Hand-over after the visit to the robot-drives maker.

They sell drives for robot and handling axes, and have their own tool shop, winding line and assembly line. They want to build an AC servo motor with a holding brake and an encoder, for axes that mustn't drop when power fails. Volume is 12,000 a year.

**Ratings**
- 1.3 kW at 1500 rpm: 8.34 N m rated, 23.3 N m peak, 3000 rpm top speed.
- Their 200 V three-phase amplifier gives 12 A continuously and 32 A for 3 s.
- Rotor inertia with brake: 25 kg cm² at most.
- The brake holds 19.6 N m without power and releases at 24 V DC less 10%, also when hot. The held shaft may rock 1 degree in all.
- 17-bit optical encoder, 5 V, serial. The amplifier must know the rotor's position at power-up, before the brake opens.
- Shaft load at the tip: 686 N radial and 343 N axial, for 20,000 hours at rated speed.

**Must fit**
- Machine face: 130 mm square, pilot 110 h7 and 6 high, four 9 mm holes on a 145 mm circle.
- Shaft end: 22 h6 × 40, tip 58 mm from the face, keyway for a 6 × 6 × 25 key, M5 thread in the end.
- Existing cables: MS3102 shell 20 receptacles on top, insert 20-15 for power, earth and brake, 20-29 for the encoder.
- Room: 250 mm behind the face and 135 mm above the axis. Mass: 13.5 kg at most.

**Surroundings**
- Coolant spray and dust, up to 40 °C. IP67, except the front inside the pilot, which the driven machine closes. Some users will want a 30 × 42 oil seal there.
- Winding insulation class F.

**Service**
- Their depots must be able to change the brake or the encoder without unsoldering anything or touching the winding.

# The design

## What the numbers ask

8.34 N m at 157 rad/s is 1.31 kW. The shaft load sizes the front bearing. With bearing centres 151.5 mm apart and the tip 69.5 mm ahead of the front one, the front carries 686 × 221 / 151.5 = 1,000 N and the rear 315 N. The worst moments are peak torque on a hot stator, and brake release on a hot coil at 21.6 V.

## Layout: four choices

| Choice | Alternative | Why it loses |
|---|---|---|
| Rotor inside the stator | Rotor outside | A steel ring 120/104 mm and 72 long has 50 kg cm² alone; the limit is 25 |
| Brake round the rear bearing | Bearing in its own wall ahead of the brake | About 17 mm longer, near 240, with a second bored wall to align |
| Encoder with its own bearings | Code disc on the motor's tail | At an 80 K rise the aluminium housings outgrow the steel shaft by 182 × 11e-6 × 80 = 0.16 mm, over half the disc's 0.3 gap; 0.01 mm off centre at 20.5 mm radius is 100 arcseconds, ten counts |
| Extruded frame | Die-cast frame | 1 degree of draft over 121 mm takes 2.1 mm from each face of a fin; the fins are 2.4 thick |

From the front come flange, frame, brake housing and encoder cover, ending 223 mm behind the face.

## Torque from 10.7 A

Twelve slots and eight poles allow one coil on each tooth, with short end turns. The magnets are 3.5 mm thick at the crown, and the running gap is 0.6. I expect 0.95 T, so a pole carries 0.95 × 0.080 × 0.072 / 4 = 1.37 mWb.

Four coils of 88 turns in parallel a phase give 12 × 0.866 × 0.966 × 88 × 1.37e-3 / √2 = 0.86 N m/A. I count on 0.84: 9.9 A for rated torque, 10.7 with iron and friction losses, and 28 A at the peak. At 3000 rpm the back-voltage is 0.84 / √3 × 314 = 152 V.

The magnets lie in two rows turned 7.5 degrees, half the 15-degree cogging period, so the main ripple cancels. A 0.3 mm glass-fibre wrap holds each row.

The weak spot is the yoke. It is 5.2 mm at its narrowest, behind each slot, and sees 0.69 mWb / (5.2 × 72 mm²), about 1.8 T. That is near saturation.

## Holding a stator that the frame lets go

The stack is 0.09 mm tight in the bore. Aluminium outgrows steel by 120 × 11e-6 × 70 = 0.09 mm at a 70 K rise, so the shrink fit can't be trusted hot. A 4 mm dowel takes the 395 N of peak torque, with about 100 MPa on its hole in the frame, which yields near 170. Potting keys into a groove in the bore, holds the stack lengthwise and carries heat out. Copper loss is about 3 × 0.21 × 10.7² = 72 W cold and 110 W hot.

## A brake that fits round a bearing

Six springs of 134 N press the armature on a lined disc. Two faces at 42.8 mm and friction of 0.35 give 2 × 0.35 × 804 × 0.0428 = 24 N m. Ground spacers set the 0.20 mm gap. The disc slides on a hexagon 44 across flats, so the 42 mm rear bearing passes through it when the housing goes on. Play is about 0.6 degrees at the hexagon and 0.2 at the armature. That is the price of a disc that slides freely.

## Shaft and bearings

The front bearing, a 6206, is fixed both ways. The rear 6004 slides against a wave washer. At the root of the shaft end, bending is 686 × 40 / (π × 22³ / 32) = 26 MPa and peak torsion 11 MPa; even tripled by the fillet, far below C45's fatigue limit of about 250. The rotor cores are pressed on: even 0.01 mm of grip gives about 17 MPa and 130 N m a core.

## Encoder

Its disc has 1024 lines, interpolated 128 times to 131,072 counts, and Gray-code tracks that give the position at standstill. Two preloaded bearings keep the disc true. A flat steel cross with arms 1.2 × 0.4 mm stops the housing from turning and gives in the other directions.

## Pieces and processes

At 12,000 a year, dies and moulds pay.

| Piece | Material | Process | What it asks of the shape |
|---|---|---|---|
| Flange, front cover, brake housing, encoder cover, connector box | A380 | Die-cast, machined | Draft; 0.5 mm stock on machined faces; a slide for the brake housing's top pocket |
| Frame | 6063-T6 | Extruded, bored | One section throughout |
| Laminations | M400-50A | Stamped | 144 flat sheets of 0.5 |
| Slot liners; wedges | PPSU; PPS-GF40 | Extruded, cut | Constant section |
| End insulators | PPS-GF40 | Moulded | Pegs in radial slots, so shrinkage can't shift them |
| Shaft | C45 | Turned, milled, ground | Centres in both ends |
| Rotor cores, brake hub | Sintered steel | Pressed, bored | No undercuts |
| Brake body; spacers | S235; 11SMnPb30 | Turned | Spacers ground to length |
| Armature, brake plate; disc | S235; C45 | Blanked, ground | Flat faces; disc broached |
| Retainer; lid | S355; DC01 | Stamped | Flat |
| Encoder housing; shaft; coupling | A380; 303; 301 | Cast; turned; stamped | Bearing seat and detector face in one chucking |
| Lead guide, dust ring | PBT-GF30 V0 | Moulded | Draft |
| Flat gaskets | NBR | Die-cut | 1.0 squeezed to 0.8 |
| Boards | FR4 | Etched | |
| Brake springs; label and its film | Spring steel; PET | Coiled; die-cut | |

Bought: magnets, wire, resin, linings, bearings, seals, receptacles, plugs, code disc, detector, lamp and fasteners.

## Leads past a 155 °C winding

A plug beside the winding would have to stand class F heat; small power plugs are commonly rated at 125 °C. So three 2 mm² leads, good for 200 °C, are soldered into the connection board, potted, and led through a slot in the frame to the receptacle. They carry 5.4 A/mm². A damaged lead therefore costs a stator. The brake and encoder leads carry under 0.5 A, add hardly any heat of their own, and have plugs. The brake's plug is a weak spot: it is rated at 125 °C and sits 0.8 mm behind the potting. It must give way to a two-pole plug rated for 155 °C, which may be larger, so its room in the lead guide and the slot has to be worked out.

## Assembly and service

1. Stack, insulate, wind and wedge the stator; solder on its board; shrink it in and pot it.
2. Build the rotor; fit the front bearing, flange and cover, then the hub and rear bearing. Insert the rotor.
3. Build the brake into its housing, with a gauge centring the disc. Close the motor with 24 V on the brake, so the disc can settle on the hub.
4. Fit the encoder, covers, connector box and receptacles. Store the encoder's offset.

For service, the encoder comes off after its cover, plug and screws. For the brake, the connector box is also lifted on its spare lead length, to pull the brake's plug through the slot. Either job takes the encoder off the shaft, so its offset has to be stored again.

## Check against the brief

| Target | Verdict |
|---|---|
| 8.34 N m, 12 A | 10.7 A; winding temperature at 40 °C to be tested |
| 23.3 N m, 32 A | 28 A unsaturated; the yoke, and demagnetising of the hot magnets' 1.1 mm edges, to be worked out by field calculation, then tested |
| 3000 rpm on 200 V | 152 V unloaded; under load to be tested |
| Inertia 25 kg cm² | Met, about 21: cores 12.6, magnets 4.5, the rest about 4 |
| Hold 19.6 N m | Met, 24; 23.5 at a worn gap of 0.35 |
| Release at 21.6 V, hot | Estimated pull 1,130 N over 0.25 mm against about 800 N of spring force, but only 805 against 785 at the 0.35 wear limit, so less wear must be allowed or the coil strengthened; to be tested, as poorer steel brings the wear limit nearer |
| Rock 1 degree | 0.8 at nominal sizes; 0.03 mm more play at the hexagon would use up the rest, so hub and disc need limits that exclude it, not set yet; to be tested |
| 17 bits, 5 V, serial, position at power-up | Met but for the serial link: its protocol must be asked of the maker, and the board's processor and line driver aren't in the model yet; heat at the 105 °C plug to be worked out, accuracy to be tested |
| 20,000 h | Front bearing (19.5 kN rating) about 45,000 h; grease and seal life to be tested |
| Machine face, shaft end, receptacles | Met: 130 square, pilot 109.98 × 6, four 9 mm holes on 145; end 21.99 × 40, tip at 58, keyway 5.97 × 28, M5; 20-15 and 20-29 on top |
| 250 behind, 135 above, 13.5 kg | Met: 223, 118.5, about 12; the maker must say whether the 135 includes the cables' plugs, which would pass it |
| IP67 | O-rings and gaskets at every outer joint; to be tested |
| Oil seal 30 × 42 | Its recess is there, 5 mm deep, but the standard seal is 7 wide: a 5 mm one must be found, or 2 mm of room in the driven machine; the 29.8 mm collar is only turned, and 0.07 below what h11 allows under a 30 mm seal, so that version needs it hardened and ground to 29.90–29.95, which the front bearing still passes, with a finer running surface; to be tested |
| Class F | Lead and liner materials suit, the brake's 125 °C plug doesn't, nor the connection board's FR4, commonly rated at 130 °C, which must become a 155 °C laminate; hot spots, and the plug and laminate that replace them, to be tested |
| Service without unsoldering | Met with the present brake plug; the one that replaces it must pass the slot too |

The model below still has the 125 °C plug, the FR4 connection board, the brake's 0.35 mm wear limit and the 29.8 mm collar, and lacks the limits for hub and disc and the encoder's processor and line driver. The collar holds up only the release of the oil-seal version, the rest that of every motor.

design.py (build123d, millimetres) builds the pieces and their assembly, and ends with product, the parts list, where each made piece names the folder of its shop programs. Its other words: bodies: what moves as one, the first standing still; joins: how the copies of a body hold; joints: a tree, each at 0 in the pose drawn; after: joints that move first; stops: copies that meet at the end of a range; springs: their two ends; cables: drawn only; order: each copy with the way it comes from, and how far; show: about six seconds of the product at work; stands: false if it is held, hung or bolted down; mounted: what a wall, door or bench holds; carries: the load of its use; yearly: how many are made in a year; spec: the ratings, loads, sizes and flows of such a product; drives: what moves each axis; tools: tool points with their payload; tolerances: datums, sizes and fits that matter, by piece. Part 1 of 3:

FILE: design.py
"""AC servo motor: 1.3 kW, 200 V, 1500 rpm, 130 mm flange, 24 V holding brake, 17-bit optical encoder.

Round pieces are drawn about z, which points to the rear of the motor; y is up.
A station (AT_...) is a distance behind the mounting face.
"""

from functools import cache
from math import cos, hypot, radians, sin, tan

from build123d import *


# Shop sizes
STOCK = 0.5  # on the machined faces of die castings
DRAFT, CORE_DRAFT = 1, 2
EDGE_BREAK = 0.3  # on the cut edges of the housings that a hand meets; left out of the solids
CLEAR = {2: 2.4, 3: 3.4, 4: 4.5, 6: 6.6}
PITCH = {2: 0.4, 3: 0.5, 4: 0.7, 5: 0.8, 6: 1.0}
SUNK_HEAD = 9  # ISO 10642 M4
WASHER_T, EARTH_WASHER_T = 0.5, 0.8  # spring and toothed washers, as pressed
SHEET_RUBBER, GASKET = 1.0, 0.8  # free and squeezed
CORD, GROOVE_W, GROOVE_DEPTH = 1.5, 2, 1.2  # O-rings

# Flange: 130 square, pilot 110 h7, four 9 mm holes on PCD 145
SIZE, CORNER_R, FLANGE_T, FLANGE_PLATE = 130, 22, 12, 4.5
HALF = SIZE / 2
MOUNT_PCD, MOUNT_HOLE, EAR_R, BLEND_R = 145, 9, 8.5, 3
PILOT_D, PILOT_H, PILOT_BORE = 109.98, 6, 103.2
SPIGOT_D, SPIGOT_BORE, SPIGOT_L, GROOVE_AT = 119.98, 113.6, 6, 2  # 120 h7 in H6, drawn at its mean size: the face runs true within 0.04
CORED_R, CORED_W, CORED_ARC, CORED_LOBE = 62.1, 2.6, (39, 74), (33, 59.5)  # in each quarter of the joint face
HUB_D, BOSS_D, RIB_T = 70, 9, 3
TIE = (57.5, 35)  # the M6 frame screws, one in the long end of each side
TIE_BORE, TIE_BORE_DEPTH, TIE_THREAD = 11, 6.5, 18

# Front cover and bearing retainer
FRONT_D, FRONT_SEAT_D = 102.8, 100.8
SEAL_D, SEAL_DEPTH, SHAFT_HOLE = 42, 5, 31  # recess for the optional 30 x 42 oil seal
POCKET_R, POCKET_DEPTH, POCKETS = (24.7, 47.3), 2.5, 9
CLAMP_R, CLAMP_ANGLE, CLAMP_BORE, CLAMP_BORE_DEPTH = 43, 30, 7.6, 4.5
RETAINER_T, RETAINER_D, BEARING_LIP, NIP = 4, 99, 55, 0.3  # the outer ring stands out by NIP, so the retainer clamps it to the lip

# Frame
FRAME_L, BORE, EXTRUDED_BORE, LEDGE_D = 121, 120, 118.4, 119.2
RECESS = [(HALF, 42), (49, 42), (39.5, 51.5), (38, HALF)]  # one corner, from the side to the top
SIDE_GROOVES, FIN_PITCH, SIDE_GROOVE_W, FIRST_GROOVE = 13, 6, 3.6, 38
ROOT_R, DEEPEST, SHALLOW = 62.8, 9, 2  # grooves stay outside ROOT_R, and are shallow over a screw
TOP_GROOVES, TOP_GROOVE_W = [(34.3, 5), (29.5, 5), (-32.5, SHALLOW), (-37.5, SHALLOW)], 2.6  # place, depth
SERRATION_PITCH, SERRATION = 1.8, 0.6
LEAD_SLOT, LEAD_SLOT_R, AT_LEAD_SLOT = (23, 12), 3.2, 120.3  # the phase leads come out and the link plug goes in through it
AT_EARTH, EARTH_SEAT = 97, (10, 0.3)  # a spot face, masked from the paint: diameter, depth
EARTH_POCKET = 1.5  # the potting tool's plug leaves it in the resin, under the earth screw's tip
STEP_THREAD = 4.8  # blind; the four holes of the power screws are tapped through and sealed
DOWEL, DOWEL_HOLE, AT_DOWEL = (4, 8), 3.98, 88.5  # stands in the bore first, and steers the stator in by its notch
AT_RESIN_KEY = 26  # a groove in the bore, in which the potting holds the stator forward
LABEL, AT_LABEL, FILM_MARGIN, FILM_T = (35, 24.5, 0.2), 50.5, 2, 0.1

# Brake housing
HOUSING_L, BAND_T, DRUM_D, REAR_WALL = 43, 4.5, 119, 5
BLOCK_L, BLOCK_FROM = 29, 29
HOUSING_FINS, HOUSING_FIN_T, HOUSING_FIN_TIP = (11, 5, -1, -7, -13), 3.4, 64
SHORT_FIN = (23, 32)  # height, length
FIN_ROOT, BLOCK_CORE = 55.5, (50.2, 37.8)  # floor between the top fins; cored from both ends
TOP_FINS = [(26, 62.5, HOUSING_L), (31.5, 64, HOUSING_L), (37, 62, 34)]  # place, height, length
RAIL = (26, 39.5, 52)  # under each cover screw: from, to, height
PAD_W, PAD_TOP = 43, 67
PLUG_POCKET, PLUG_FLOOR, LEAD_WINDOW = 31, 59, (22, 12, 14)  # window: width, length, centre
REAR_BOSS_D, REAR_PILOT_D, REAR_PILOT_BORE, REAR_PILOT_H, TAIL_HOLE = 48, 78, 63, 3, 18
TAIL_SEAL = (22, 4)  # DIN 3760 A 14 x 22 x 4, between the brake and the encoder
LID, LID_T, LID_HOLES, LID_CENTRE = 42, 1.5, 32, 21.8
LID_THREAD, COVER_THREAD, SLIDE_FROM = 7, 9, PAD_TOP + 2

# Encoder cover
COVER_L, COVER_D, COVER_BORE, COVER_WALL, COVER_FLANGE_T = 46.2, 84.5, 78.5, 3, 5.5
COVER_ARM, COVER_FLANGE_D, COVER_SCREW = (-32, 36, 55.5), 114, (30.5, 50)  # arm: from, to, height
COVER_FINS, COVER_FIN_PITCH, COVER_FIN_T, COVER_FIN_TIP = 5, 8.5, 4.4, 47.7
COVER_RIBS, COVER_RIB_T, COVER_RIB_TIP = (31, 41, 51, 129, 139, 149, *range(215, 326, 10)), 3.8, 45.7  # lower ribs
PEDESTAL_W, PEDESTAL_TOP, PEDESTAL_L = 42.4, 66, 44.5
PEDESTAL_ROOF, SIGNAL_THREAD = 9, 6.2  # blind holes with 4.9 of full thread for 4.3 of screw

# Connector box and receptacles: MS3102 shell 20, 1 1/4-18 UNEF, holes on a 29.4 square
BOX, BOX_H, BOX_WALL = 40, 31.5, 3
DUCT_W, DUCT_REACH, STEP_REACH, STEP_H, STEP_SCREW = 23, 25.5, 29, 5.5, 23.5
PLATE, PLATE_T, PLATE_HOLES = 38, 2.4, 29.4
SHELL_D, SHELL_BORE, SHELL_H, SHELL_PITCH, INSERT_FACE = 31.75, 27.6, 20.4, 25.4 / 18, 5.4
BARREL_D, BARREL_L, BARREL_HOLE, CUP_L = 28.5, 9, 30, 5
POWER_PIN_TIP, SIGNAL_PIN_TIP, INSERT_D, RUBBER_GRIP = 18.5, 14.5, 26, 0.08
POWER_PIN_D, POWER_PIN_R, SIGNAL_PIN_D, SIGNAL_PIN_R = 2.4, 6.7, 1.6, (8.6, 4.4)

# Stations
AT_FRAME = FLANGE_T
AT_HOUSING = AT_FRAME + FRAME_L
AT_REAR = AT_HOUSING + HOUSING_L
AT_COVER = AT_REAR + GASKET
AT_POWER, AT_SIGNAL = 102, 201
AT_LID = AT_HOUSING + LID_CENTRE

# Bearings: bore, outside, width, outside of the inner ring
FRONT_BEARING, REAR_BEARING, ENCODER_BEARING = (30, 62, 16, 40), (20, 42, 12, 27), (15, 24, 5, 17.9)
AT_FRONT_BEARING, AT_REAR_BEARING, SEAT_PLAY = 3.5, 157, 0.01
AT_RETAINER = AT_FRONT_BEARING + FRONT_BEARING[2]
AT_HUB_FACE = AT_RETAINER - NIP
AT_WALL = AT_REAR - REAR_WALL
CIRCLIPS = {30: (28.6, 1.5, 3.5, 5), 25: (23.9, 1.2, 3, 4.4), 15: (14.3, 1, 2.2, 3.6)}  # DIN 471: groove, thickness, width, height of the lugs

# Stator, 12 slots
SLOTS, SHEETS, SHEET_T, AT_STACK = 12, 144, 0.5, 35
STACK_L = SHEETS * SHEET_T
STATOR_D, STATOR_BORE, TOOTH_W, SHOE_AT, YOKE_AT, SLOT_MOUTH, SLOT_R = 120.09, 80.8, 11, 42, 53, 3, 0.6
NOTCH_W, NOTCH_AT, DOWEL_TIP = 4.1, 57.5, 57.8  # the dowel, set in resin, carries the torque when the hot frame eases its grip (395 N at the peak)
PEG_D, PEG_L, PEG_R, PEG_ANGLE = 2.4, 3, 55, 30
PEG_SLOT = (3.3, 2.5)  # length, width: three radial slots centre and clock an end insulator, however it shrinks
CAP_T, CAP_H, CAP_D, CAP_FUNNEL = 3, 10, 118, 8  # the liners stand out through the caps: 3 from wire to iron at the slots' ends
GATE_FLAT = 0.6  # sinks the gate's vestige, which must pass the frame's ledge
LINER_T, LINER_L = 0.5, STACK_L + 2 * CAP_T
WEDGE_T, WEDGE_LAP, BARRIER_T, BARRIER_END = 0.5, 3.1, 0.6, 54.2  # laps the liner's lips: 4 from wire to iron at the mouth
CHEEKS = [(41.35, 1.2, 17), (53.85, 1.6, 20)]  # place along the tooth, thickness, width
COIL_FROM, COIL_TO, NEEDLE_LANE, END_TURN = SHOE_AT + LINER_T + WEDGE_T, 52.4, 2, 6
WIRE_D, TAIL_R, TAIL_SPAN, TAIL_HOLE_D, TAIL_PROUD = 0.67, 50.5, 7, 0.9, 0.5
RING_BOARD, BOARD_T = (58, 115), 1.6
RESIN_FRONT, RESIN_OVER, RESIN_BORE = 0.5, 1, 54  # over the front cheeks; over the board; through the wall that faces the brake
AT_RING_BOARD = AT_STACK + STACK_L + CAP_H
AT_RESIN_FACE = AT_RING_BOARD + BOARD_T + RESIN_OVER

# Phase leads, soldered straight into the connection board and potted up to the frame's slot
PHASE_D, PHASE_CORE, PHASE_HOLE = 2.3, 1.8, 2  # over the insulation; the strands; the plated hole
PHASE_X, PHASE_Y, PHASE_PITCH = -3.3, 38, 4.5
PHASE_BEND, PHASE_BARE = 2.5, 3  # the stripped end's bend lifts the lead over the coils' tails; from the hole to the insulation
PHASE_RIB_R = PHASE_D / 2 + RESIN_OVER
AT_PHASE_LEADS = AT_RING_BOARD + BOARD_T + PHASE_BEND

# Plugs: the header (width, depth, height), the plug's nose in it, and the grip that stands out
LINK_PLUG = (5.8, 4.6, 6.5), (4.2, 3, 4), 5
LINK_X, LINK_Y, LINK_PITCH = 8, 51.3, 2
ENCODER_PLUG = (14, 7, 8.4), (11.8, 4.8, 6.4), 2

# Rotor, 8 poles in two skewed rows
POLES, SKEW, CORE_D, CORE_BORE = 8, 7.5, 72, 34
CORE_L = STACK_L / 2
MAGNET_T, MAGNET_EDGE, MAGNET_ARC, WRAP_T = 3.5, 1.1, 42, 0.3
CORE_RIB, BALANCE_D, BALANCE_R = (1.6, 0.8), 5, 26

# Shaft: end 22 h6 x 40, keyway 6 P9 for a key DIN 6885 A 6 x 6 x 25, M5 x 12
SHAFT_OUT, END_D, END_L, COLLAR_D, COLLAR_FILLET = 58, 21.99, 40, 29.8, 1
KEYWAY_W, KEYWAY_L, KEYWAY_DEPTH, KEY_ANGLE = 5.97, 28, 3.5, 136
END_THREAD, END_DRILL, END_CENTRE = 12, 16, 7
SHOULDER_D, NECK_D, CORE_PRESS, RING_PRESS = 38, 32, 0.05, 0.01
HUB_SEAT_D, HUB_PRESS, HUB_KEY, HUB_KEYWAY_DEPTH = 25, 0.03, (8, 7, 18), 4
STUB_D, TAIL_D, TAIL_L, TAIL_THREAD, TAIL_DRILL, TAIL_CENTRE = 14, 8.98, 10, 10, 13, 5.4

# Brake
#   Hold: 6 springs of 134 N, two faces at 42.8 mm, static friction 0.35 at least: 24 N m (27.5 at the usual 0.4) for a rating of 19.6.
#   Gap: 0.20 +-0.04, from spacers and armature ground to +-0.01 and the lined disc to +-0.02.
#   Release: at 21.6 V and 100 C (462 ampere-turns) the magnet pulls 1310 N over 0.20, 1130 N over 0.25 and 805 N over 0.35,
#   the limit of wear, where the springs give 785 N; at 24 V it reaches over 0.40.
#   Play: 0.6 degrees at the hexagon and 0.2 at the armature.
BRAKE_D, BRAKE_BORE, BRAKE_L, BRAKE_PCD, BRAKE_ANGLE = 111, 50.5, 30, 100, 30
COIL_GROOVE, LEAD_NOTCH = (66, 91, 25), (8, 8, 6.5)  # inside, outside, depth; width, depth, place
BRAKE_THREAD, BRAKE_DOWEL_HOLE = 13, (4.1, 4)
BRAKE_GAP, ARMATURE_T, BRAKE_PLATE_T, LEAD_FLAT, GUIDE_PLAY = 0.2, 5.8, 3.8, 50.5, 0.4
DISC_D, DISC_T, LINING_BORE, LINING_T = 91, 3, 80, 1  # a lining's thickness includes its glue line
SPACER_D, SPACER_BORE, SPACER_PLAY, SPACER_PILOT, PILOT_SEAT = 8, 4.3, 0.2, (5.95, 2), (6, 2.5)
SPACER_L = BRAKE_GAP + ARMATURE_T + DISC_T + 2 * LINING_T
SPRINGS, SPRING_D, SPRING_WIRE, SPRING_COILS, SPRING_L, SPRING_FREE, SPRING_POCKET = 6, 7, 1.4, 11, 22, 28.6, 7.3
HEX, HEX_R, HEX_PLAY, HEX_L, HUB_L, HUB_NECK, AT_HUB = 44, 5, 0.1, 12, 20, 38, 120
GUIDE_WALL, GUIDE_WAY, GUIDE_L, GUIDE_TOP, GUIDE_SCREW = 1.2, (4.4, 3.2), 14, 56, (17, 46.5)
AT_BRAKE = AT_WALL - BRAKE_L
AT_ARMATURE = AT_BRAKE - BRAKE_GAP - ARMATURE_T
AT_DISC = AT_ARMATURE - LINING_T - DISC_T
AT_BRAKE_PLATE = AT_BRAKE - SPACER_L - BRAKE_PLATE_T
BRAKE_COIL, RESIN_T, RESIN_BELOW, PLUG = (66.6, 90.4, 23), 1.5, 0.5, (9, 14, 6)

# Encoder
AT_MOUNT, MOUNT_T, MOUNT_RING, MOUNT_SCREW_R, MOUNT_EAR = AT_REAR + REAR_PILOT_H, 0.4, (34, 62.4), 35.2, 7
MOUNT_NECK, MOUNT_ARM, MOUNT_WINDOW = 20.3, 1.2, (-5, 15.5)  # the window's edges beside the pad and at the arm's root
ENCODER_D, ENCODER_PLATE, ENCODER_HUB, ENCODER_LIP = 62, 4.5, 31, 1.5
LIP_BORE = 22.6  # the room that DIN 471 asks round a 15 mm ring
FOOT_R, FOOT_D, BOND_PLAY = 25, 8, 0.03
PRELOAD_GAP, PRELOAD_WASHER = 1, (21, 23.6, 0.3)  # a wave washer (inside, outside, thickness) spreads the outer rings, so that the disc runs without play
ENCODER_PITCH = ENCODER_BEARING[2] + PRELOAD_GAP
ENCODER_L = ENCODER_PITCH + ENCODER_BEARING[2]
AT_ENCODER = AT_MOUNT + ENCODER_L  # rear face of the encoder's housing
SLEEVE_BORE, SLEEVE_SHOULDER, SLEEVE_FLANGE, SLEEVE_NOSE = 9, (17.5, 1.5), (26, 2), (14, 2)  # diameter, length
CODE_DISC, TRACK_R, CENTRING = (48, 1), 20.5, 0.3  # the bore's play lets the tracks be centred under a microscope, to 0.003, before the glue is cured
DETECTOR, DETECTOR_POCKET, DETECTOR_R, DETECTOR_SEAT = (14, 8, 3.7), (14.05, 8.05), 2.2, 0.5
AT_CODE_DISC = AT_ENCODER + SLEEVE_SHOULDER[1] + SLEEVE_FLANGE[1]
DUST_H, DUST_WALL, DUST_SCREW_R, DUST_BOSS = 8, 1.6, 28, 5.2
SHELF_LAP, LAMP_SEAT, LAMP_BOSS, LAMP_D, FLEX_SLIT = 1.5, 11.5, 7.8, 4.7, (10, 1.2, 26.5)  # slit: length, width, distance from the axis
BOARD_HOLE, BOARD_NOTCH, SOCKET_AT, SOCKET_PITCH = 8, (13, 15.5), 19, 2  # the coupling screw's head fills the hole; notch: width, distance from the axis
LAMP_PADS, FLEX_SOCKET = [(-13.54, -22), (-11, -22)], (13.5, -9.5)
AT_BOARD = AT_ENCODER + DUST_H

# Limits of the fits, from their sizes in whole millimetres
END_FIT, PILOT_FIT, SPIGOT_FIT = (-0.013, 0), (-0.035, 0), (-0.035, 0)  # ISO 286: 22 h6, 110 h7, 120 h7
FRONT_SEAT_FIT, REAR_SEAT_FIT = (0, 0.019), (0.009, 0.025)  # ISO 286: 62 H6, 42 G6
STATOR_FIT = (0.035, 0.145)  # the smallest blank is still tight in the frame's widest bore

LOW = (Align.CENTER, Align.CENTER, Align.MIN)
HIGH = (Align.CENTER, Align.CENTER, Align.MAX)
QUARTERS = (0, 90, 180, 270)


def polar(r, angle):
    return r * cos(radians(angle)), r * sin(radians(angle))


def turned(point, angle):
    x, y = point
    return x * cos(radians(angle)) - y * sin(radians(angle)), x * sin(radians(angle)) + y * cos(radians(angle))


def circle_of(r, count, start=0):
    return [polar(r, start + 360 * k / count) for k in range(count)]


def clockwise(r, count, start):
    return [polar(r, start - 360 * k / count) for k in range(count)]


def square_of(side, x=0, y=0):
    return [(x + i * side / 2, y + j * side / 2) for i, j in ((1, 1), (-1, 1), (-1, -1), (1, -1))]


TIES = [turned(TIE, a) for a in QUARTERS]
MOUNT_HOLES = circle_of(MOUNT_PCD / 2, 4, 45)
CLAMP_SCREWS = circle_of(CLAMP_R, 3, CLAMP_ANGLE)
COVER_SCREWS = [turned(COVER_SCREW, a) for a in QUARTERS]
BRAKE_SCREWS = circle_of(BRAKE_PCD / 2, 3, BRAKE_ANGLE)
BRAKE_SPRINGS = circle_of(BRAKE_PCD / 2, SPRINGS)
BODY_SCREWS, BRAKE_DOWEL = circle_of(BRAKE_PCD / 2, 4, 45), (0, BRAKE_PCD / 2)
MOUNT_SCREWS, FEET, DUST_SCREWS = circle_of(MOUNT_SCREW_R, 2, 90), circle_of(FOOT_R, 2), circle_of(DUST_SCREW_R, 3, 90)
PEGS = circle_of(PEG_R, 3, PEG_ANGLE)
STEP_SCREWS = [(-STEP_SCREW, side * PLATE_HOLES / 2) for side in (1, -1)]
# MIL-STD-1651 inserts 20-15 and 20-29: seen on the pins, the letters run clockwise from the key
POWER_PINS = dict(zip("ABCDEFG", [*clockwise(POWER_PIN_R, 6, 60), (0, 0)]))
SIGNAL_PINS = dict(zip("ABCDEFGHJKLMNPRST", [*clockwise(SIGNAL_PIN_R[0], 12, 60), *clockwise(SIGNAL_PIN_R[1], 5, 18)]))
PHASE_PADS = [(PHASE_X + k * PHASE_PITCH, PHASE_Y) for k in (-1, 0, 1)]
COIL_TAILS = [[turned((TAIL_R, side * TAIL_SPAN / 2), 360 * k / SLOTS) for side in (-1, 1)] for k in range(SLOTS)]
POWER_HOLES, STEP_HOLES = ([(y, AT_POWER - AT_FRAME - x) for x, y in screws] for screws in (square_of(PLATE_HOLES), STEP_SCREWS))


def section(*points):
    """Half section (radius, z) for a revolve about z."""
    with BuildSketch(Plane.XZ) as sketch:
        Polygon(*points, align=None)
    return sketch.sketch


def lean(length, draft=DRAFT):
    return length * tan(radians(draft))


def level(z):
    return Plane.XY.offset(z)


def upright(y):
    """A plane at height y that looks up; on it, x is x and y is -z."""
    return Plane((0, y, 0), x_dir=(1, 0, 0), z_dir=(0, 1, 0))


def tapped(size, thread, drilled):
    """Blind tapped holes, down from the current locations."""
    Cylinder(size / 2, thread, align=HIGH, mode=Mode.SUBTRACT)
    Cylinder((size - PITCH[size]) / 2, drilled, align=HIGH, mode=Mode.SUBTRACT)


def bored(d, depth):
    """Plain holes, down from the current locations."""
    Cylinder(d / 2, depth, align=HIGH, mode=Mode.SUBTRACT)


def facing_front(points, z):
    return [Pos(x, y, z) * Rot(180, 0, 0) for x, y in points]


def facing_rear(points, z):
    return [Pos(x, y, z) for x, y in points]


def facing_up(points, y):
    return [Pos(x, y, z) * Rot(-90, 0, 0) for x, z in points]


def ring(inside, outside, length):
    with BuildPart() as part:
        Cylinder(outside / 2, length, align=LOW)
        Hole(inside / 2)
    return part.part


# ---------------------------------------------------------------- housings


def cross_outline(z=0):
    """The outline that flange, frame and brake housing share: a square with four recessed corners."""
    with BuildSketch(level(z)) as sketch:
        Polygon(*[turned(p, a) for a in QUARTERS for p in RECESS], align=None)
        fillet(sketch.vertices(), 1)
    return sketch.sketch


def spigot_profile(z, way):
    """A frame spigot with its O-ring groove, from the joint face at z to its end."""
    r, root = SPIGOT_D / 2, BORE / 2 - GROOVE_DEPTH
    steps = [(r, 0), (r, GROOVE_AT), (root, GROOVE_AT), (root, GROOVE_AT + GROOVE_W), (r, GROOVE_AT + GROOVE_W), (r, SPIGOT_L - 0.5), (r - 0.5, SPIGOT_L)]
    return [(radius, z + way * along) for radius, along in steps]


@cache
def flange_casting():
    seat, hub, inside, end = FRONT_BEARING[1] / 2 - STOCK, HUB_D / 2, SPIGOT_BORE / 2, FLANGE_T + SPIGOT_L + STOCK
    with BuildPart() as part:
        with BuildSketch(level(-STOCK)):
            RectangleRounded(SIZE, SIZE, CORNER_R)
        extrude(amount=FLANGE_PLATE + STOCK, taper=DRAFT)
        with BuildSketch(level(-STOCK)) as block:
            Polygon(*[turned(p, a) for a in QUARTERS for p in RECESS], align=None)
            with PolarLocations(MOUNT_PCD / 2 - EAR_R, 4, 45):
                SlotCenterToCenter(2 * EAR_R, 2 * EAR_R)
            fillet([v for v in block.vertices() if hypot(v.X, v.Y) < 70], 1)
            fillet([v for v in block.vertices() if max(abs(v.X), abs(v.Y)) > HALF - 0.01], BLEND_R)
        extrude(amount=FLANGE_T + 2 * STOCK, taper=DRAFT)
        # Pilot, spigot and bearing hub, with the room between them cored out
        pilot, recess, front = PILOT_D / 2 + STOCK, PILOT_BORE / 2 - STOCK, -PILOT_H - STOCK
        revolve(section((recess - 0.4, 0), (recess, front), (pilot, front), (pilot + 0.3, 0)), Axis.Z)
        revolve(section((0, 0), (SPIGOT_D / 2 + STOCK + 0.5, 0), (SPIGOT_D / 2 + STOCK, end), (0, end)), Axis.Z)
        revolve(section((hub + 1.6, FLANGE_PLATE), (inside - 1.6, FLANGE_PLATE), (inside - 0.6, FLANGE_PLATE + 1), (inside, end), (hub, end), (hub + 0.6, FLANGE_PLATE + 1)), Axis.Z, mode=Mode.SUBTRACT)
        revolve(section((0, 0), (hub + 0.8, 0), (hub - 0.1, AT_HUB_FACE + STOCK), (0, AT_HUB_FACE + STOCK)), Axis.Z)
        with BuildSketch(level(FLANGE_PLATE - 1)):
            with PolarLocations((hub + inside) / 2, POCKETS, CLAMP_ANGLE):
                Rectangle(inside - hub + 3, RIB_T + 0.5)
        extrude(amount=FLANGE_T - FLANGE_PLATE, taper=CORE_DRAFT)
        with BuildSketch(level(FLANGE_PLATE - 1)):
            with PolarLocations(CLAMP_R, 3, CLAMP_ANGLE):
                Circle(BOSS_D / 2 + 0.3)
                Rectangle(CLAMP_R - hub + 1, 2 * RIB_T, align=(Align.MAX, Align.CENTER))
        extrude(amount=AT_HUB_FACE + STOCK - FLANGE_PLATE + 1, taper=CORE_DRAFT)
        lip, floor = BEARING_LIP / 2 - STOCK, AT_FRONT_BEARING + STOCK
        revolve(section((0, -STOCK), (lip - 0.3, -STOCK), (lip, floor), (seat - 0.55, floor), (seat, AT_HUB_FACE + STOCK), (0, AT_HUB_FACE + STOCK)), Axis.Z, mode=Mode.SUBTRACT)
        with BuildSketch(level(FLANGE_T + STOCK)):
            for a in QUARTERS:
                SlotArc(CenterArc((0, 0), CORED_R, a + CORED_ARC[0], CORED_ARC[1]), CORED_W)
                with Locations(turned(CORED_LOBE, a)):
                    Circle(CORED_W)
        extrude(amount=FLANGE_PLATE - FLANGE_T - STOCK, taper=1.3 * CORE_DRAFT, mode=Mode.SUBTRACT)
        with Locations(*facing_rear(TIES, -STOCK)):
            Cone(TIE_BORE / 2 - 0.3, TIE_BORE / 2 - 0.7, TIE_BORE_DEPTH, align=LOW, mode=Mode.SUBTRACT)
        # Cored leads for the holes that are drilled
        for points, d, depth in ((MOUNT_HOLES, MOUNT_HOLE, FLANGE_T), (TIES, CLEAR[6], FLANGE_T)):
            with Locations(*facing_rear(points, -STOCK)):
                Cone(d / 2 - 0.8, d / 2 - 0.25, depth + 2 * STOCK, align=LOW, mode=Mode.SUBTRACT)
        with Locations(*facing_rear(CLAMP_SCREWS, AT_HUB_FACE + STOCK)):
            Cone(1.1, 1.55, 9, align=HIGH, mode=Mode.SUBTRACT)
    return part.part


def make_flange():
    seat, lip, pilot, recess = (FRONT_BEARING[1] + SEAT_PLAY) / 2, BEARING_LIP / 2, PILOT_D / 2, PILOT_BORE / 2
    with BuildPart() as part:
        add(flange_casting())
        faces = [(seat, AT_FRONT_BEARING), (lip, AT_FRONT_BEARING), (lip, 0.5), (lip + 0.5, 0), (recess, 0), (recess, 0.5 - PILOT_H), (recess + 0.5, -PILOT_H), (pilot - 0.5, -PILOT_H), (pilot, 0.5 - PILOT_H), (pilot, 0), (SIZE, 0), (SIZE, FLANGE_T)]
        faces += spigot_profile(FLANGE_T, 1) + [(CLAMP_R + BOSS_D, FLANGE_T + SPIGOT_L), (CLAMP_R + BOSS_D, AT_HUB_FACE), (seat + 0.5, AT_HUB_FACE), (seat, AT_HUB_FACE - 0.5)]
        revolve(section(*faces), Axis.Z, mode=Mode.INTERSECT)
        with Locations(*facing_front(MOUNT_HOLES, 0)):
            bored(MOUNT_HOLE, FLANGE_T)
        with Locations(*facing_front(TIES, 0)):
            bored(CLEAR[6], FLANGE_T)
            bored(TIE_BORE, TIE_BORE_DEPTH)
        with Locations(*facing_front(CLAMP_SCREWS, 0)):
            bored(4, AT_HUB_FACE)  # M4: the front cover from one end, the retainer from the other
    return part.part


FRONT_L = PILOT_H + AT_FRONT_BEARING - 0.5
FRONT_SPIGOT, FRONT_RELIEF, FRONT_REBATE = (BEARING_LIP - 0.08, 47), PILOT_H + 1, 1.7


@cache
def front_cover_casting():
    rim, spigot, relief = FRONT_D / 2 + STOCK, FRONT_SPIGOT[0] / 2 + STOCK, FRONT_SPIGOT[1] / 2
    seal, hole, back = SEAL_D / 2 - STOCK, SHAFT_HOLE / 2 - STOCK, PILOT_H + STOCK
    with BuildPart() as part:
        revolve(section((seal, -STOCK), (rim, -STOCK), (rim + 0.3, back), (spigot + 0.2, back), (spigot, FRONT_L + STOCK), (relief, FRONT_L + STOCK), (relief - 0.4, FRONT_RELIEF),
                        (hole - 0.3, FRONT_RELIEF), (hole, SEAL_DEPTH - STOCK), (seal - 0.4, SEAL_DEPTH - STOCK)), Axis.Z)
        with BuildSketch(level(-STOCK)) as pockets:
            Circle(POCKET_R[1])
            Circle(POCKET_R[0], mode=Mode.SUBTRACT)
            with PolarLocations(sum(POCKET_R) / 2, POCKETS, CLAMP_ANGLE):
                Rectangle(POCKET_R[1], RIB_T - 0.5, mode=Mode.SUBTRACT)
            fillet(pockets.vertices(), 2.5)
        extrude(amount=POCKET_DEPTH + STOCK, taper=15, mode=Mode.SUBTRACT)
        with Locations(*facing_rear(CLAMP_SCREWS, -STOCK)):
            Cone(CLAMP_BORE / 2 + 2, CLAMP_BORE / 2 + 3, POCKET_DEPTH + 1, align=LOW)
    return part.part


def make_front_cover():
    rim, seat, spigot, seal, hole = FRONT_D / 2, FRONT_SEAT_D / 2, FRONT_SPIGOT[0] / 2, SEAL_D / 2, SHAFT_HOLE / 2
    with BuildPart() as part:
        add(front_cover_casting())
        revolve(section((seal + 0.5, 0), (seat, 0), (seat, FRONT_REBATE), (rim, FRONT_REBATE), (rim, PILOT_H - 0.5), (rim - 0.5, PILOT_H), (spigot, PILOT_H), (spigot, FRONT_L - 0.5), (spigot - 0.5, FRONT_L),
                        (hole, FRONT_L), (hole, SEAL_DEPTH), (seal, SEAL_DEPTH), (seal, 0.5)), Axis.Z, mode=Mode.INTERSECT)
        with Locations(*facing_front(CLAMP_SCREWS, 0)):
            bored(CLEAR[4], PILOT_H)
            bored(CLAMP_BORE, CLAMP_BORE_DEPTH)
    return part.part


@cache
def frame_section():
    with BuildSketch() as sketch:
        add(cross_outline())
        for half_turn in (0, 180):
            for k in range(SIDE_GROOVES):
                y = FIRST_GROOVE - k * FIN_PITCH
                root = (ROOT_R**2 - max(abs(y) - SIDE_GROOVE_W / 2, 0) ** 2) ** 0.5
                depth = SHALLOW if abs(y - TIE[1]) < FIN_PITCH else min(round(HALF - root, 1), DEEPEST)
                with Locations(Rot(0, 0, half_turn) * Pos(HALF, y)):
                    RectangleRounded(2 * depth, SIDE_GROOVE_W, 1.2, mode=Mode.SUBTRACT)
            for x, depth in TOP_GROOVES:
                with Locations(Rot(0, 0, half_turn) * Pos(x, HALF)):
                    RectangleRounded(TOP_GROOVE_W, 2 * depth, 1, mode=Mode.SUBTRACT)
        fillet([v for v in sketch.vertices() if max(abs(v.X), abs(v.Y)) > HALF - 0.01 and -36.5 < (v.Y * v.X / HALF if abs(v.X) > abs(v.Y) else -v.X * v.Y / HALF) < 40.5], 0.6)
        for start, end in zip(RECESS, RECESS[1:]):
            face = Edge.make_line(start, end)
            count = int((face.length - 1.5) / SERRATION_PITCH)
            spots = [face.position_at(0.5 + (k - (count - 1) / 2) * SERRATION_PITCH / face.length) for k in range(count)]
            slope = Vector(1, 0).get_signed_angle(face.tangent_at(0), Vector(0, 0, 1))
            with Locations(*[Rot(0, 0, a) * Pos(p) * Rot(0, 0, slope) for a in QUARTERS for p in spots]):
                RegularPolygon(SERRATION, 4, mode=Mode.SUBTRACT)
        Circle(EXTRUDED_BORE / 2, mode=Mode.SUBTRACT)
    return sketch.sketch


LEDGE_AT = AT_STACK + STACK_L - AT_FRAME
RESIN_KEY = [(BORE / 2 + depth, AT_RESIN_KEY - AT_FRAME + along) for depth, along in ((0, 0), (0.5, 1.5), (0.5, 4.5), (0, 6))]
FRAME_BORE = [(BORE / 2 + 0.5, 0), (BORE / 2, 1), *RESIN_KEY, (BORE / 2, LEDGE_AT - 3), (BORE / 2 + 0.5, LEDGE_AT - 1.5), (BORE / 2 + 0.5, LEDGE_AT), (LEDGE_D / 2, LEDGE_AT),
              (LEDGE_D / 2, LEDGE_AT + 2), (BORE / 2, LEDGE_AT + 4), (BORE / 2, FRAME_L - 1), (BORE / 2 + 0.5, FRAME_L)]


def make_frame():
    with BuildPart() as part:
        extrude(frame_section(), FRAME_L)
        revolve(section((0, 0), *FRAME_BORE, (0, FRAME_L)), Axis.Z, mode=Mode.SUBTRACT)
        with Locations(*facing_front(TIES, 0), *facing_rear(TIES, FRAME_L)):
            tapped(6, TIE_THREAD, TIE_THREAD + 3)
        with BuildSketch(upright(HALF)):
            with Locations((0, AT_FRAME - AT_LEAD_SLOT)):
                RectangleRounded(*LEAD_SLOT, LEAD_SLOT_R)
            with Locations((0, AT_FRAME - AT_DOWEL)):
                Circle(DOWEL_HOLE / 2)
            with Locations((0, AT_FRAME - AT_EARTH)):
                Circle(4 / 2)
        extrude(amount=-10, mode=Mode.SUBTRACT)
        with Locations(*facing_up([(0, AT_EARTH - AT_FRAME)], HALF)):
            bored(*EARTH_SEAT)
        with Locations(*facing_up(POWER_HOLES, HALF)):
            bored(3, 10)
        with Locations(*facing_up(STEP_HOLES, HALF)):
            tapped(3, STEP_THREAD, STEP_THREAD + 0.8)
    return part.part


def fin(x0, x1, thickness, length, z=0):
    """A drafted cast fin along z that stands out along x, with a round tip and end."""
    with BuildPart() as part:
        with BuildSketch(level(z)):
            with Locations(((x0 + x1) / 2, 0)):
                SlotOverall(x1 - x0, thickness)
        extrude(amount=length - z, taper=0.8)
        fillet(part.faces().sort_by(Axis.Z)[-1].edges(), 0.8)
    return part.part


BRAKE_SEAT_D, BRAKE_SEAT_L, BRAKE_PAD_D = BRAKE_D + 0.06, 5, 88
WALL_AT, REAR_BOSS_AT = HOUSING_L - REAR_WALL, AT_REAR_BEARING - AT_HOUSING - 1
LID_SCREWS, BLOCK_CORES = square_of(LID_HOLES, 0, LID_CENTRE), [turned(BLOCK_CORE, a) for a in QUARTERS]


def housing_room():
    """The brake's room, with the boss of the rear bearing standing in it."""
    mouth, seat, pad, boss = SPIGOT_BORE / 2 + 0.4, BRAKE_SEAT_D / 2 - STOCK, BRAKE_PAD_D / 2, REAR_BOSS_D / 2
    bearing, floor, tip, front = REAR_BEARING[1] / 2 - STOCK, WALL_AT + 1.2, REAR_BOSS_AT - STOCK, -SPIGOT_L - STOCK
    seal, lip = TAIL_SEAL[0] / 2 - STOCK, WALL_AT + TAIL_SEAL[1] - STOCK
    return section((0, front), (mouth, front), (mouth - 1.2, WALL_AT - BRAKE_SEAT_L - 1.6), (seat, WALL_AT - BRAKE_SEAT_L), (seat - 0.3, WALL_AT - STOCK), (pad, WALL_AT - STOCK), (pad - 1, floor),
                   (boss + 1.7, floor), (boss + 0.7, floor - 1), (boss, tip), (bearing, tip), (bearing - 0.6, WALL_AT - STOCK), (seal, WALL_AT - STOCK),
                   (seal - 0.3, lip), (TAIL_HOLE / 2, lip), (TAIL_HOLE / 2 - 0.15, HOUSING_L), (0, HOUSING_L))


def plug_pocket():
    """What a slide forms: the pocket under the lid, the window in its floor and the leads of the screw holes."""
    with BuildPart() as part:
        with BuildSketch(upright(SLIDE_FROM)) as mouth:
            with Locations((0, -LID_CENTRE)):
                Rectangle(PLUG_POCKET, PLUG_POCKET)
            with Locations(*[(x, -z) for x, z in LID_SCREWS]):
                Circle(4.5, mode=Mode.SUBTRACT)
            fillet(mouth.vertices(), 1.5)
        extrude(amount=PLUG_FLOOR - SLIDE_FROM, taper=2 * CORE_DRAFT)
        with BuildSketch(upright(PLUG_FLOOR)):
            with Locations((0, -LEAD_WINDOW[2])):
                RectangleRounded(*LEAD_WINDOW[:2], 3)
        extrude(amount=-6, taper=2 * CORE_DRAFT)
        with Locations(*facing_up(LID_SCREWS, SLIDE_FROM)):
            Cone(1, 1.3, LID_THREAD + 2.5, align=HIGH)
    return part.part


@cache
def brake_housing_casting():
    length = HOUSING_L + 2 * STOCK
    with BuildPart() as part:
        extrude(cross_outline(-STOCK), BAND_T + STOCK, taper=DRAFT)
        with BuildSketch(level(-STOCK)):
            Circle(DRUM_D / 2)
        extrude(amount=length, taper=DRAFT)
        with BuildSketch(level(-STOCK)):
            with Locations((0, PAD_TOP + STOCK + lean(length) - 10)):
                RectangleRounded(PAD_W + 0.6, 20, 1.5)
        extrude(amount=length, taper=DRAFT)
        # Blocks for the frame screws, rails for the cover screws
        with BuildSketch(level(-STOCK)):
            with Locations(*[Rot(0, 0, a) * Pos(HALF - 13, (BLOCK_FROM + RECESS[0][1]) / 2) for a in QUARTERS]):
                RectangleRounded(26, RECESS[0][1] - BLOCK_FROM, 1)
        extrude(amount=BLOCK_L + STOCK, taper=DRAFT)
        with BuildSketch(level(-STOCK)):
            with Locations(*[Rot(0, 0, a) * Pos((RAIL[0] + RAIL[1]) / 2, RAIL[2] - 7) for a in QUARTERS]):
                RectangleRounded(RAIL[1] - RAIL[0], 14, 1.5)
        extrude(amount=length, taper=DRAFT)
        with BuildSketch(level(-STOCK)):
            with Locations(*COVER_SCREWS[1::2]):
                Circle(5.2)
            with Locations(*[Rot(0, 0, a) * Pos(TOP_FINS[-1][0], FIN_ROOT) for a in (0, 180)]):
                RectangleRounded(20, 10, 1.5, align=Align.MAX)
        extrude(amount=length, taper=DRAFT)
        for half_turn in (0, 180):
            with Locations(*[Rot(0, 0, half_turn) * Pos(0, y) for y in HOUSING_FINS]):
                add(fin(50, HOUSING_FIN_TIP, HOUSING_FIN_T, HOUSING_L - 0.5))
            with Locations(Rot(0, 0, half_turn) * Pos(0, SHORT_FIN[0])):
                add(fin(50, HOUSING_FIN_TIP, HOUSING_FIN_T, SHORT_FIN[1]))
            for x, height, run in TOP_FINS:
                with Locations(Rot(0, 0, half_turn) * Pos(x, 0) * Rot(0, 0, 90)):
                    add(fin(44, height, HOUSING_FIN_T - 0.2, run - 0.5))
        # Spigot for the frame, pilot for the encoder cover
        spigot, pilot, recess, end = SPIGOT_D / 2 + STOCK, REAR_PILOT_D / 2 + STOCK, REAR_PILOT_BORE / 2, HOUSING_L + REAR_PILOT_H + STOCK
        revolve(section((0, -SPIGOT_L - STOCK), (spigot, -SPIGOT_L - STOCK), (spigot + 0.3, -STOCK), (0, -STOCK)), Axis.Z)
        revolve(section((0, HOUSING_L), (pilot + 0.2, HOUSING_L), (pilot, end), (0, end)), Axis.Z)
        revolve(section((0, HOUSING_L), (recess - 0.4, HOUSING_L), (recess, end), (0, end)), Axis.Z, mode=Mode.SUBTRACT)
        revolve(housing_room(), Axis.Z, mode=Mode.SUBTRACT)
        add(plug_pocket(), mode=Mode.SUBTRACT)
        with Locations(*facing_rear(TIES, -STOCK)):
            Cone(CLEAR[6] / 2 - 0.25, CLEAR[6] / 2 - 0.95, BLOCK_L + STOCK, align=LOW, mode=Mode.SUBTRACT)
        with Locations(*facing_front(BLOCK_CORES, -STOCK), *facing_rear(BLOCK_CORES, BLOCK_L)):
            Cone(1.4, 2, 12, align=HIGH, mode=Mode.SUBTRACT)
        with Locations(*facing_rear(COVER_SCREWS, HOUSING_L + STOCK)):
            Cone(1.1, 1.55, COVER_THREAD, align=HIGH, mode=Mode.SUBTRACT)
    return part.part


def make_brake_housing():
    seat, bearing, pilot, end = BRAKE_SEAT_D / 2, REAR_BEARING[1] / 2 + SEAT_PLAY, REAR_PILOT_D / 2, HOUSING_L + REAR_PILOT_H
    seal, lip = TAIL_SEAL[0] / 2, WALL_AT + TAIL_SEAL[1]
    with BuildPart() as part:
        add(brake_housing_casting())
        revolve(section((0, -SPIGOT_L), *spigot_profile(0, -1)[::-1], (SIZE, 0), (SIZE, HOUSING_L), (pilot, HOUSING_L), (pilot, end - 0.5), (pilot - 0.5, end), (0, end)), Axis.Z, mode=Mode.INTERSECT)
        revolve(section((0, 0), (seat, 0), (seat, WALL_AT), (BRAKE_PAD_D / 2 - 2, WALL_AT), (BRAKE_PAD_D / 2 - 2, REAR_BOSS_AT), (bearing + 0.5, REAR_BOSS_AT), (bearing, REAR_BOSS_AT + 0.5), (bearing, WALL_AT),
                        (seal + 0.4, WALL_AT), (seal, WALL_AT + 0.6), (seal, lip), (0, lip)), Axis.Z, mode=Mode.SUBTRACT)
        with Locations((0, PAD_TOP, HOUSING_L / 2)):
            Box(SIZE, 5, SIZE, align=(Align.CENTER, Align.MIN, Align.CENTER), mode=Mode.SUBTRACT)
        with Locations(*facing_rear(TIES, BLOCK_L)):
            bored(CLEAR[6], BLOCK_L)
        with Locations(*facing_rear(COVER_SCREWS, HOUSING_L)):
            tapped(4, COVER_THREAD, COVER_THREAD + 1.2)
        with Locations(*facing_rear(BODY_SCREWS, HOUSING_L)):
            CounterSinkHole(CLEAR[4] / 2, SUNK_HEAD / 2, REAR_WALL + 1, 90)
        with Locations((*BRAKE_DOWEL, HOUSING_L)):
            bored(DOWEL_HOLE, REAR_WALL + 1)
        with Locations(*facing_rear(MOUNT_SCREWS, end)):
            bored(3, REAR_PILOT_H + REAR_WALL)
        with Locations(*facing_up(LID_SCREWS, PAD_TOP)):
            tapped(3, LID_THREAD, LID_THREAD + 2)
    return part.part


def cover_outline(z=0):
    with BuildSketch(level(z)) as sketch:
        Circle(COVER_FLANGE_D / 2)
        Rectangle(2 * COVER_ARM[2], 2 * COVER_ARM[2], mode=Mode.INTERSECT)
        with Locations(*[Rot(0, 0, a) * Pos((COVER_ARM[0] + COVER_ARM[1]) / 2, COVER_ARM[2] - 10) for a in QUARTERS]):
            RectangleRounded(COVER_ARM[1] - COVER_ARM[0], 20, 3)
    return sketch.sketch


def cover_room_outline(z=0):
    """A keyhole: round for the encoder, square under the receptacle."""
    with BuildSketch(level(z)) as sketch:
        Circle(COVER_BORE / 2)
        Rectangle(PEDESTAL_W - 7, PEDESTAL_TOP - PEDESTAL_ROOF + 1, align=(Align.CENTER, Align.MIN))
        fillet(sketch.vertices().filter_by(lambda v: v.Y > 20), 2)
    return sketch.sketch

def cover_room():
    with BuildPart() as part:
        extrude(cover_room_outline(-STOCK), COVER_L - COVER_WALL - 1.5 + STOCK, taper=1.3)
    return part.part


SIGNAL_SCREWS = square_of(PLATE_HOLES, 0, AT_SIGNAL - AT_COVER)


@cache
def encoder_cover_casting():
    with BuildPart() as part:
        with BuildSketch(level(-STOCK)):
            Circle(COVER_D / 2)
        extrude(amount=COVER_L + STOCK, taper=DRAFT)
        fillet(part.faces().sort_by(Axis.Z)[-1].edges(), 1.5)
        extrude(cover_outline(-STOCK), COVER_FLANGE_T + STOCK, taper=1.5 * DRAFT)
        with BuildSketch(level(-STOCK)):
            with Locations((0, PEDESTAL_TOP + STOCK + lean(PEDESTAL_L) - 20)):
                RectangleRounded(PEDESTAL_W, 40, 1.5)
        extrude(amount=PEDESTAL_L + STOCK, taper=0.8)
        with Locations(*[Rot(0, 0, a) * Pos(0, (k - COVER_FINS // 2) * COVER_FIN_PITCH) for a in (0, 180) for k in range(COVER_FINS)]):
            add(fin(33, COVER_FIN_TIP, COVER_FIN_T, COVER_L - 0.6))
        with Locations(*[Rot(0, 0, a) for a in COVER_RIBS]):
            add(fin(37, COVER_RIB_TIP, COVER_RIB_T, COVER_L - 0.6))
        add(cover_room(), mode=Mode.SUBTRACT)
    return part.part


def make_encoder_cover():
    with BuildPart() as part:
        add(encoder_cover_casting())
        split(bisect_by=Plane.XY, keep=Keep.TOP)
        split(bisect_by=upright(PEDESTAL_TOP), keep=Keep.BOTTOM)
        with Locations(*facing_front(COVER_SCREWS, 0)):
            bored(CLEAR[4], COVER_FLANGE_T)
        with Locations(*facing_up([(0, AT_SIGNAL - AT_COVER)], PEDESTAL_TOP)):
            bored(BARREL_HOLE, PEDESTAL_ROOF + 1)
        with Locations(*facing_up(SIGNAL_SCREWS, PEDESTAL_TOP)):
            tapped(3, SIGNAL_THREAD, SIGNAL_THREAD + 0.8)
    return part.part


def box_foot(z=0):
    with BuildSketch(level(z)) as sketch:
        with Locations(((BOX / 2 - STEP_REACH) / 2, 0)):
            RectangleRounded(BOX / 2 + STEP_REACH, BOX, 2)
    return sketch.sketch


def box_room():
    with BuildPart() as part:
        room, arm = BOX - 2 * BOX_WALL + 1, PLATE_HOLES - 6
        for length, width, x in ((room, arm, 0), (arm, room, 0), (DUCT_REACH - 2.3, DUCT_W - 4.6, (2.3 - DUCT_REACH) / 2)):
            with BuildSketch(level(-STOCK)):
                with Locations((x, 0)):
                    RectangleRounded(length, width, 2.5)
            extrude(amount=BOX_H - BOX_WALL + STOCK, taper=1.6)
        with Locations((0, 0, -STOCK)):
            Cone(BARREL_HOLE / 2 + 0.9, BARREL_HOLE / 2, BOX_H + 2 * STOCK, align=LOW)
    return part.part


@cache
def connector_box_casting():
    with BuildPart() as part:
        extrude(box_foot(-STOCK), STEP_H + STOCK, taper=DRAFT)
        with BuildSketch(level(-STOCK)) as tower:
            RectangleRounded(BOX, BOX, 2)
            RectangleRounded(DUCT_REACH, DUCT_W, 2, align=(Align.MAX, Align.CENTER))
        extrude(amount=BOX_H + 2 * STOCK, taper=DRAFT)
        add(box_room(), mode=Mode.SUBTRACT)
    return part.part


def make_connector_box():
    with BuildPart() as part:
        add(connector_box_casting())
        Box(SIZE, SIZE, BOX_H, align=LOW, mode=Mode.INTERSECT)
        with Locations(*square_of(PLATE_HOLES), *STEP_SCREWS):
            Hole(CLEAR[3] / 2)
    return part.part


def make_lid():
    with BuildPart() as part:
        with BuildSketch():
            RectangleRounded(LID, LID, 3)
            with Locations(*square_of(LID_HOLES)):
                Circle(CLEAR[3] / 2, mode=Mode.SUBTRACT)
        extrude(amount=LID_T)
    return part.part


def make_lid_gasket():
    with BuildPart() as part:
        with BuildSketch():
            RectangleRounded(LID, LID, 3)
            RectangleRounded(PLUG_POCKET, PLUG_POCKET, 10, mode=Mode.SUBTRACT)
            with Locations(*square_of(LID_HOLES)):
                Circle(CLEAR[3] / 2, mode=Mode.SUBTRACT)
        extrude(amount=SHEET_RUBBER)
    return part.part


def make_box_gasket():
    """It laps the edge of the lead slot, as the leads' grommet."""
    with BuildPart() as part:
        with BuildSketch():
            add(box_foot())
            with Locations((AT_POWER - AT_LEAD_SLOT, 0)):
                RectangleRounded(LEAD_SLOT[1] - 2, LEAD_SLOT[0] - 3, LEAD_SLOT_R - 1, mode=Mode.SUBTRACT)
            with Locations((5, 0)):
                RectangleRounded(22, 19, 3, mode=Mode.SUBTRACT)  # round the earth lug and the dowel
            with Locations(*square_of(PLATE_HOLES), *STEP_SCREWS):
                Circle(CLEAR[3] / 2, mode=Mode.SUBTRACT)
        extrude(amount=SHEET_RUBBER)
    return part.part


def make_cover_gasket():
    with BuildPart() as part:
        with BuildSketch():
            add(cover_outline())
            with Locations((0, PEDESTAL_TOP - 10)):
                RectangleRounded(PEDESTAL_W - 0.4, 20, 1.5)
            add(cover_room_outline(), mode=Mode.SUBTRACT)
            with Locations(*COVER_SCREWS):
                Circle(CLEAR[4] / 2, mode=Mode.SUBTRACT)
        extrude(amount=SHEET_RUBBER)
    return part.part


def make_label():
    with BuildPart() as part:
        with BuildSketch():
            RectangleRounded(*LABEL[:2], 1.5)
        extrude(amount=LABEL[2])
    return part.part


def make_label_film():
    """The clear film over the label; its margin is stuck down on the frame, and is drawn flat."""
    with BuildPart() as part:
        with BuildSketch():
            RectangleRounded(LABEL[0] + 2 * FILM_MARGIN, LABEL[1] + 2 * FILM_MARGIN, 2)
        extrude(amount=FILM_T)
    return part.part


def make_bearing_retainer():
    """Screwed to the flange before the shaft goes in; its countersinks centre it."""
    with BuildPart() as part:
        add(ring(BEARING_LIP, RETAINER_D, RETAINER_T))
        with Locations(*facing_rear(CLAMP_SCREWS, RETAINER_T)):
            CounterSinkHole(CLEAR[4] / 2, SUNK_HEAD / 2, counter_sink_angle=90)
    return part.part


# ---------------------------------------------------------------- rotor


def shaft_profile(stock=0):
    """(radius, station) from the tip to the tail; the ground seats stand out by stock."""
    end, collar, shoulder, neck, stub, tail = END_D / 2 + stock, COLLAR_D / 2, SHOULDER_D / 2, NECK_D / 2, STUB_D / 2 + stock, TAIL_D / 2 + stock
    front, rear = ((bearing[0] + RING_PRESS) / 2 + stock for bearing in (FRONT_BEARING, REAR_BEARING))
    core, hub, step = (CORE_BORE + CORE_PRESS) / 2 + stock, (HUB_SEAT_D + HUB_PRESS) / 2 + stock, END_L - SHAFT_OUT
    core_end, bearing_end = AT_STACK + STACK_L, AT_REAR_BEARING + REAR_BEARING[2]
    return [(end - 0.7, -SHAFT_OUT), (end, 0.7 - SHAFT_OUT), (end, step), (collar - 1.5, step), (collar, step + 1.5), (collar, AT_FRONT_BEARING - 1.5), (front, AT_FRONT_BEARING - 0.3), (front, AT_RETAINER),
            (shoulder - 0.5, AT_RETAINER), (shoulder, AT_RETAINER + 0.5), (shoulder, AT_STACK), (core, AT_STACK), (core, core_end), (neck, core_end + 2), (neck, AT_HUB - 0.5), (neck - 0.5, AT_HUB),
            (hub, AT_HUB), (hub, AT_REAR_BEARING - 0.5), (hub - 0.5, AT_REAR_BEARING), (rear, AT_REAR_BEARING), (rear, bearing_end - 0.7), (rear - 0.7, bearing_end), (stub, bearing_end),
            (stub, AT_REAR - 1), (stub - 0.5, AT_REAR), (tail, AT_REAR), (tail, AT_REAR + TAIL_L - 0.5), (tail - 0.5, AT_REAR + TAIL_L)]


def circlip_groove(size, z):
    """The groove whose front flank lies at z."""
    groove, thickness, *_ = CIRCLIPS[size]
    return section((groove / 2, z), (size, z), (size, z + thickness + 0.1), (groove / 2, z + thickness + 0.1))


FRONT_GROOVE_AT, HUB_GROOVE_AT = AT_FRONT_BEARING - CIRCLIPS[30][1] - 0.1, AT_HUB + HUB_L - 0.1


def make_shaft():
    with BuildPart() as part:
        revolve(section((0, -SHAFT_OUT), *shaft_profile(), (0, AT_REAR + TAIL_L)), Axis.Z)
        fillet(part.edges().filter_by(GeomType.CIRCLE).filter_by(lambda edge: abs(edge.center().Z - END_L + SHAFT_OUT) < 0.01).sort_by(SortBy.RADIUS)[0], COLLAR_FILLET)
        revolve(circlip_groove(30, FRONT_GROOVE_AT), Axis.Z, mode=Mode.SUBTRACT)
        revolve(circlip_groove(25, HUB_GROOVE_AT), Axis.Z, mode=Mode.SUBTRACT)
        with Locations(*facing_front([(0, 0)], -SHAFT_OUT)):
            tapped(5, END_THREAD, END_DRILL)
            Cone(0, END_CENTRE / 2, END_CENTRE / 2 / tan(radians(30)), align=HIGH, mode=Mode.SUBTRACT)
        with Locations((0, 0, AT_REAR + TAIL_L)):
            tapped(4, TAIL_THREAD, TAIL_DRILL)
            Cone(0, TAIL_CENTRE / 2, TAIL_CENTRE / 2 / tan(radians(30)), align=HIGH, mode=Mode.SUBTRACT)
        with BuildSketch(Plane.YZ.offset(END_D / 2 - KEYWAY_DEPTH)):
            with Locations((0, -SHAFT_OUT)):
                SlotOverall(2 * KEYWAY_L, KEYWAY_W, rotation=90)
        extrude(amount=END_D / 2, mode=Mode.SUBTRACT)
        with BuildSketch(Plane.YZ.offset(HUB_SEAT_D / 2 - HUB_KEYWAY_DEPTH)):
            with Locations((0, AT_HUB + HUB_L / 2)):
                SlotOverall(HUB_KEY[2], HUB_KEY[0], rotation=90)
        extrude(amount=HUB_KEY[1], mode=Mode.SUBTRACT)
    return part.part


def core_outline():
    with BuildSketch() as sketch:
        Circle(CORE_D / 2)
        with PolarLocations(CORE_D / 2, POLES, 180 / POLES):
            RectangleRounded(2 * CORE_RIB[1], CORE_RIB[0], 0.3)
    return sketch.sketch


def make_rotor_core():
    with BuildPart() as part:
        extrude(core_outline(), CORE_L)
        with PolarLocations(BALANCE_R, POLES):
            Hole(BALANCE_D / 2)
        r = CORE_BORE / 2
        revolve(section((0, 0), (r + 0.7, 0), (r, 0.7), (r, CORE_L), (0, CORE_L)), Axis.Z, mode=Mode.SUBTRACT)
    return part.part


CROWN_TOP, CROWN_EDGE = CORE_D / 2 + MAGNET_T, polar(CORE_D / 2 + MAGNET_EDGE, MAGNET_ARC / 2)
CROWN_R = (CROWN_EDGE[1] ** 2 + (CROWN_TOP - CROWN_EDGE[0]) ** 2) / (2 * (CROWN_TOP - CROWN_EDGE[0]))


def make_magnet():
    (x, y), (u, v) = polar(CORE_D / 2, MAGNET_ARC / 2), CROWN_EDGE
    with BuildPart() as part:
        with BuildSketch():
            with BuildLine():
                ThreePointArc((x, -y), (CORE_D / 2, 0), (x, y))
                Line((x, y), (u, v))
                ThreePointArc((u, v), (CROWN_TOP, 0), (u, -v))
                Line((u, -v), (x, -y))
            make_face()
        extrude(amount=CORE_L)
    return part.part


def make_magnet_wrap():
    with BuildPart() as part:
        with BuildSketch():
            RegularPolygon(CROWN_TOP - CROWN_R, POLES)
            offset(amount=CROWN_R + WRAP_T)
        extrude(amount=CORE_L)
        with BuildSketch():
            RegularPolygon(CROWN_TOP - CROWN_R, POLES)
            offset(amount=CROWN_R)
        extrude(amount=CORE_L, mode=Mode.SUBTRACT)
    return part.part


# ---------------------------------------------------------------- stator

HALF_SLOT = 180 / SLOTS
TEETH = [360 * k / SLOTS for k in range(SLOTS)]


def beside_middle(x, gap):
    """How far from a tooth's centre line the slot's middle lies at x, less half of gap."""
    return x * tan(radians(HALF_SLOT)) - gap / 2 / cos(radians(HALF_SLOT))


def mirrored(half):
    """The same points on the other side of the slot's middle."""
    return [turned((x, -y), 2 * HALF_SLOT) for x, y in half[::-1]]


SHOE_TIP = beside_middle(SHOE_AT, SLOT_MOUTH)


def slot_line(start, inset=0):
    """The wall of the slot between the teeth at 0 and 30 degrees: under a shoe, up the tooth, along the yoke and back."""
    shoe, yoke, flank = SHOE_AT + inset, YOKE_AT - inset, TOOTH_W / 2 + inset
    half = [(shoe, start), (shoe, flank), (yoke, flank)]
    return [*half, (yoke, beside_middle(yoke, 0)), *mirrored(half)]


@cache
def slot_outline():
    with BuildSketch() as sketch:
        Polygon(*slot_line(beside_middle(SHOE_AT, 0))[:-1], align=None)
        fillet(sketch.vertices(), SLOT_R)
        with Locations(Rot(0, 0, HALF_SLOT) * Pos(SHOE_AT, 0)):
            Rectangle(6, SLOT_MOUTH)
    return sketch.sketch


def make_lamination():
    with BuildPart() as part:
        with BuildSketch():
            Circle(STATOR_D / 2)
            Circle(STATOR_BORE / 2, mode=Mode.SUBTRACT)
            with PolarLocations(0, SLOTS):
                add(slot_outline(), mode=Mode.SUBTRACT)
            with Locations((0, NOTCH_AT)):
                RectangleRounded(NOTCH_W, 10, 0.3, align=(Align.CENTER, Align.MIN), mode=Mode.SUBTRACT)
            with PolarLocations(PEG_R, len(PEGS), PEG_ANGLE):
                SlotOverall(*PEG_SLOT, mode=Mode.SUBTRACT)
        extrude(amount=SHEET_T)
    return part.part


def make_slot_liner():
    """It covers the iron up to the tips of the shoes."""
    with BuildPart() as part:
        with BuildSketch():
            with BuildLine():
                outer = FilletPolyline(*slot_line(SHOE_TIP), radius=SLOT_R)
                inner = FilletPolyline(*slot_line(SHOE_TIP, LINER_T), radius=SLOT_R - LINER_T)
                Line(outer @ 0, inner @ 0)
                Line(outer @ 1, inner @ 1)
            make_face()
        extrude(amount=LINER_L)
    return part.part


def make_slot_wedge():
    """A tee: its bar closes the slot's mouth, and its stem stands in the needle's lane between the two phases."""
    lip, edge = SHOE_AT + LINER_T, SHOE_TIP - WEDGE_LAP
    half = [(lip, edge), (COIL_FROM, edge), (COIL_FROM, beside_middle(COIL_FROM, BARRIER_T)), turned((BARRIER_END, -BARRIER_T / 2), HALF_SLOT)]
    with BuildPart() as part:
        with BuildSketch():
            Polygon((lip, beside_middle(lip, 0)), *half, *mirrored(half), align=None)
        extrude(amount=LINER_L)
    return part.part
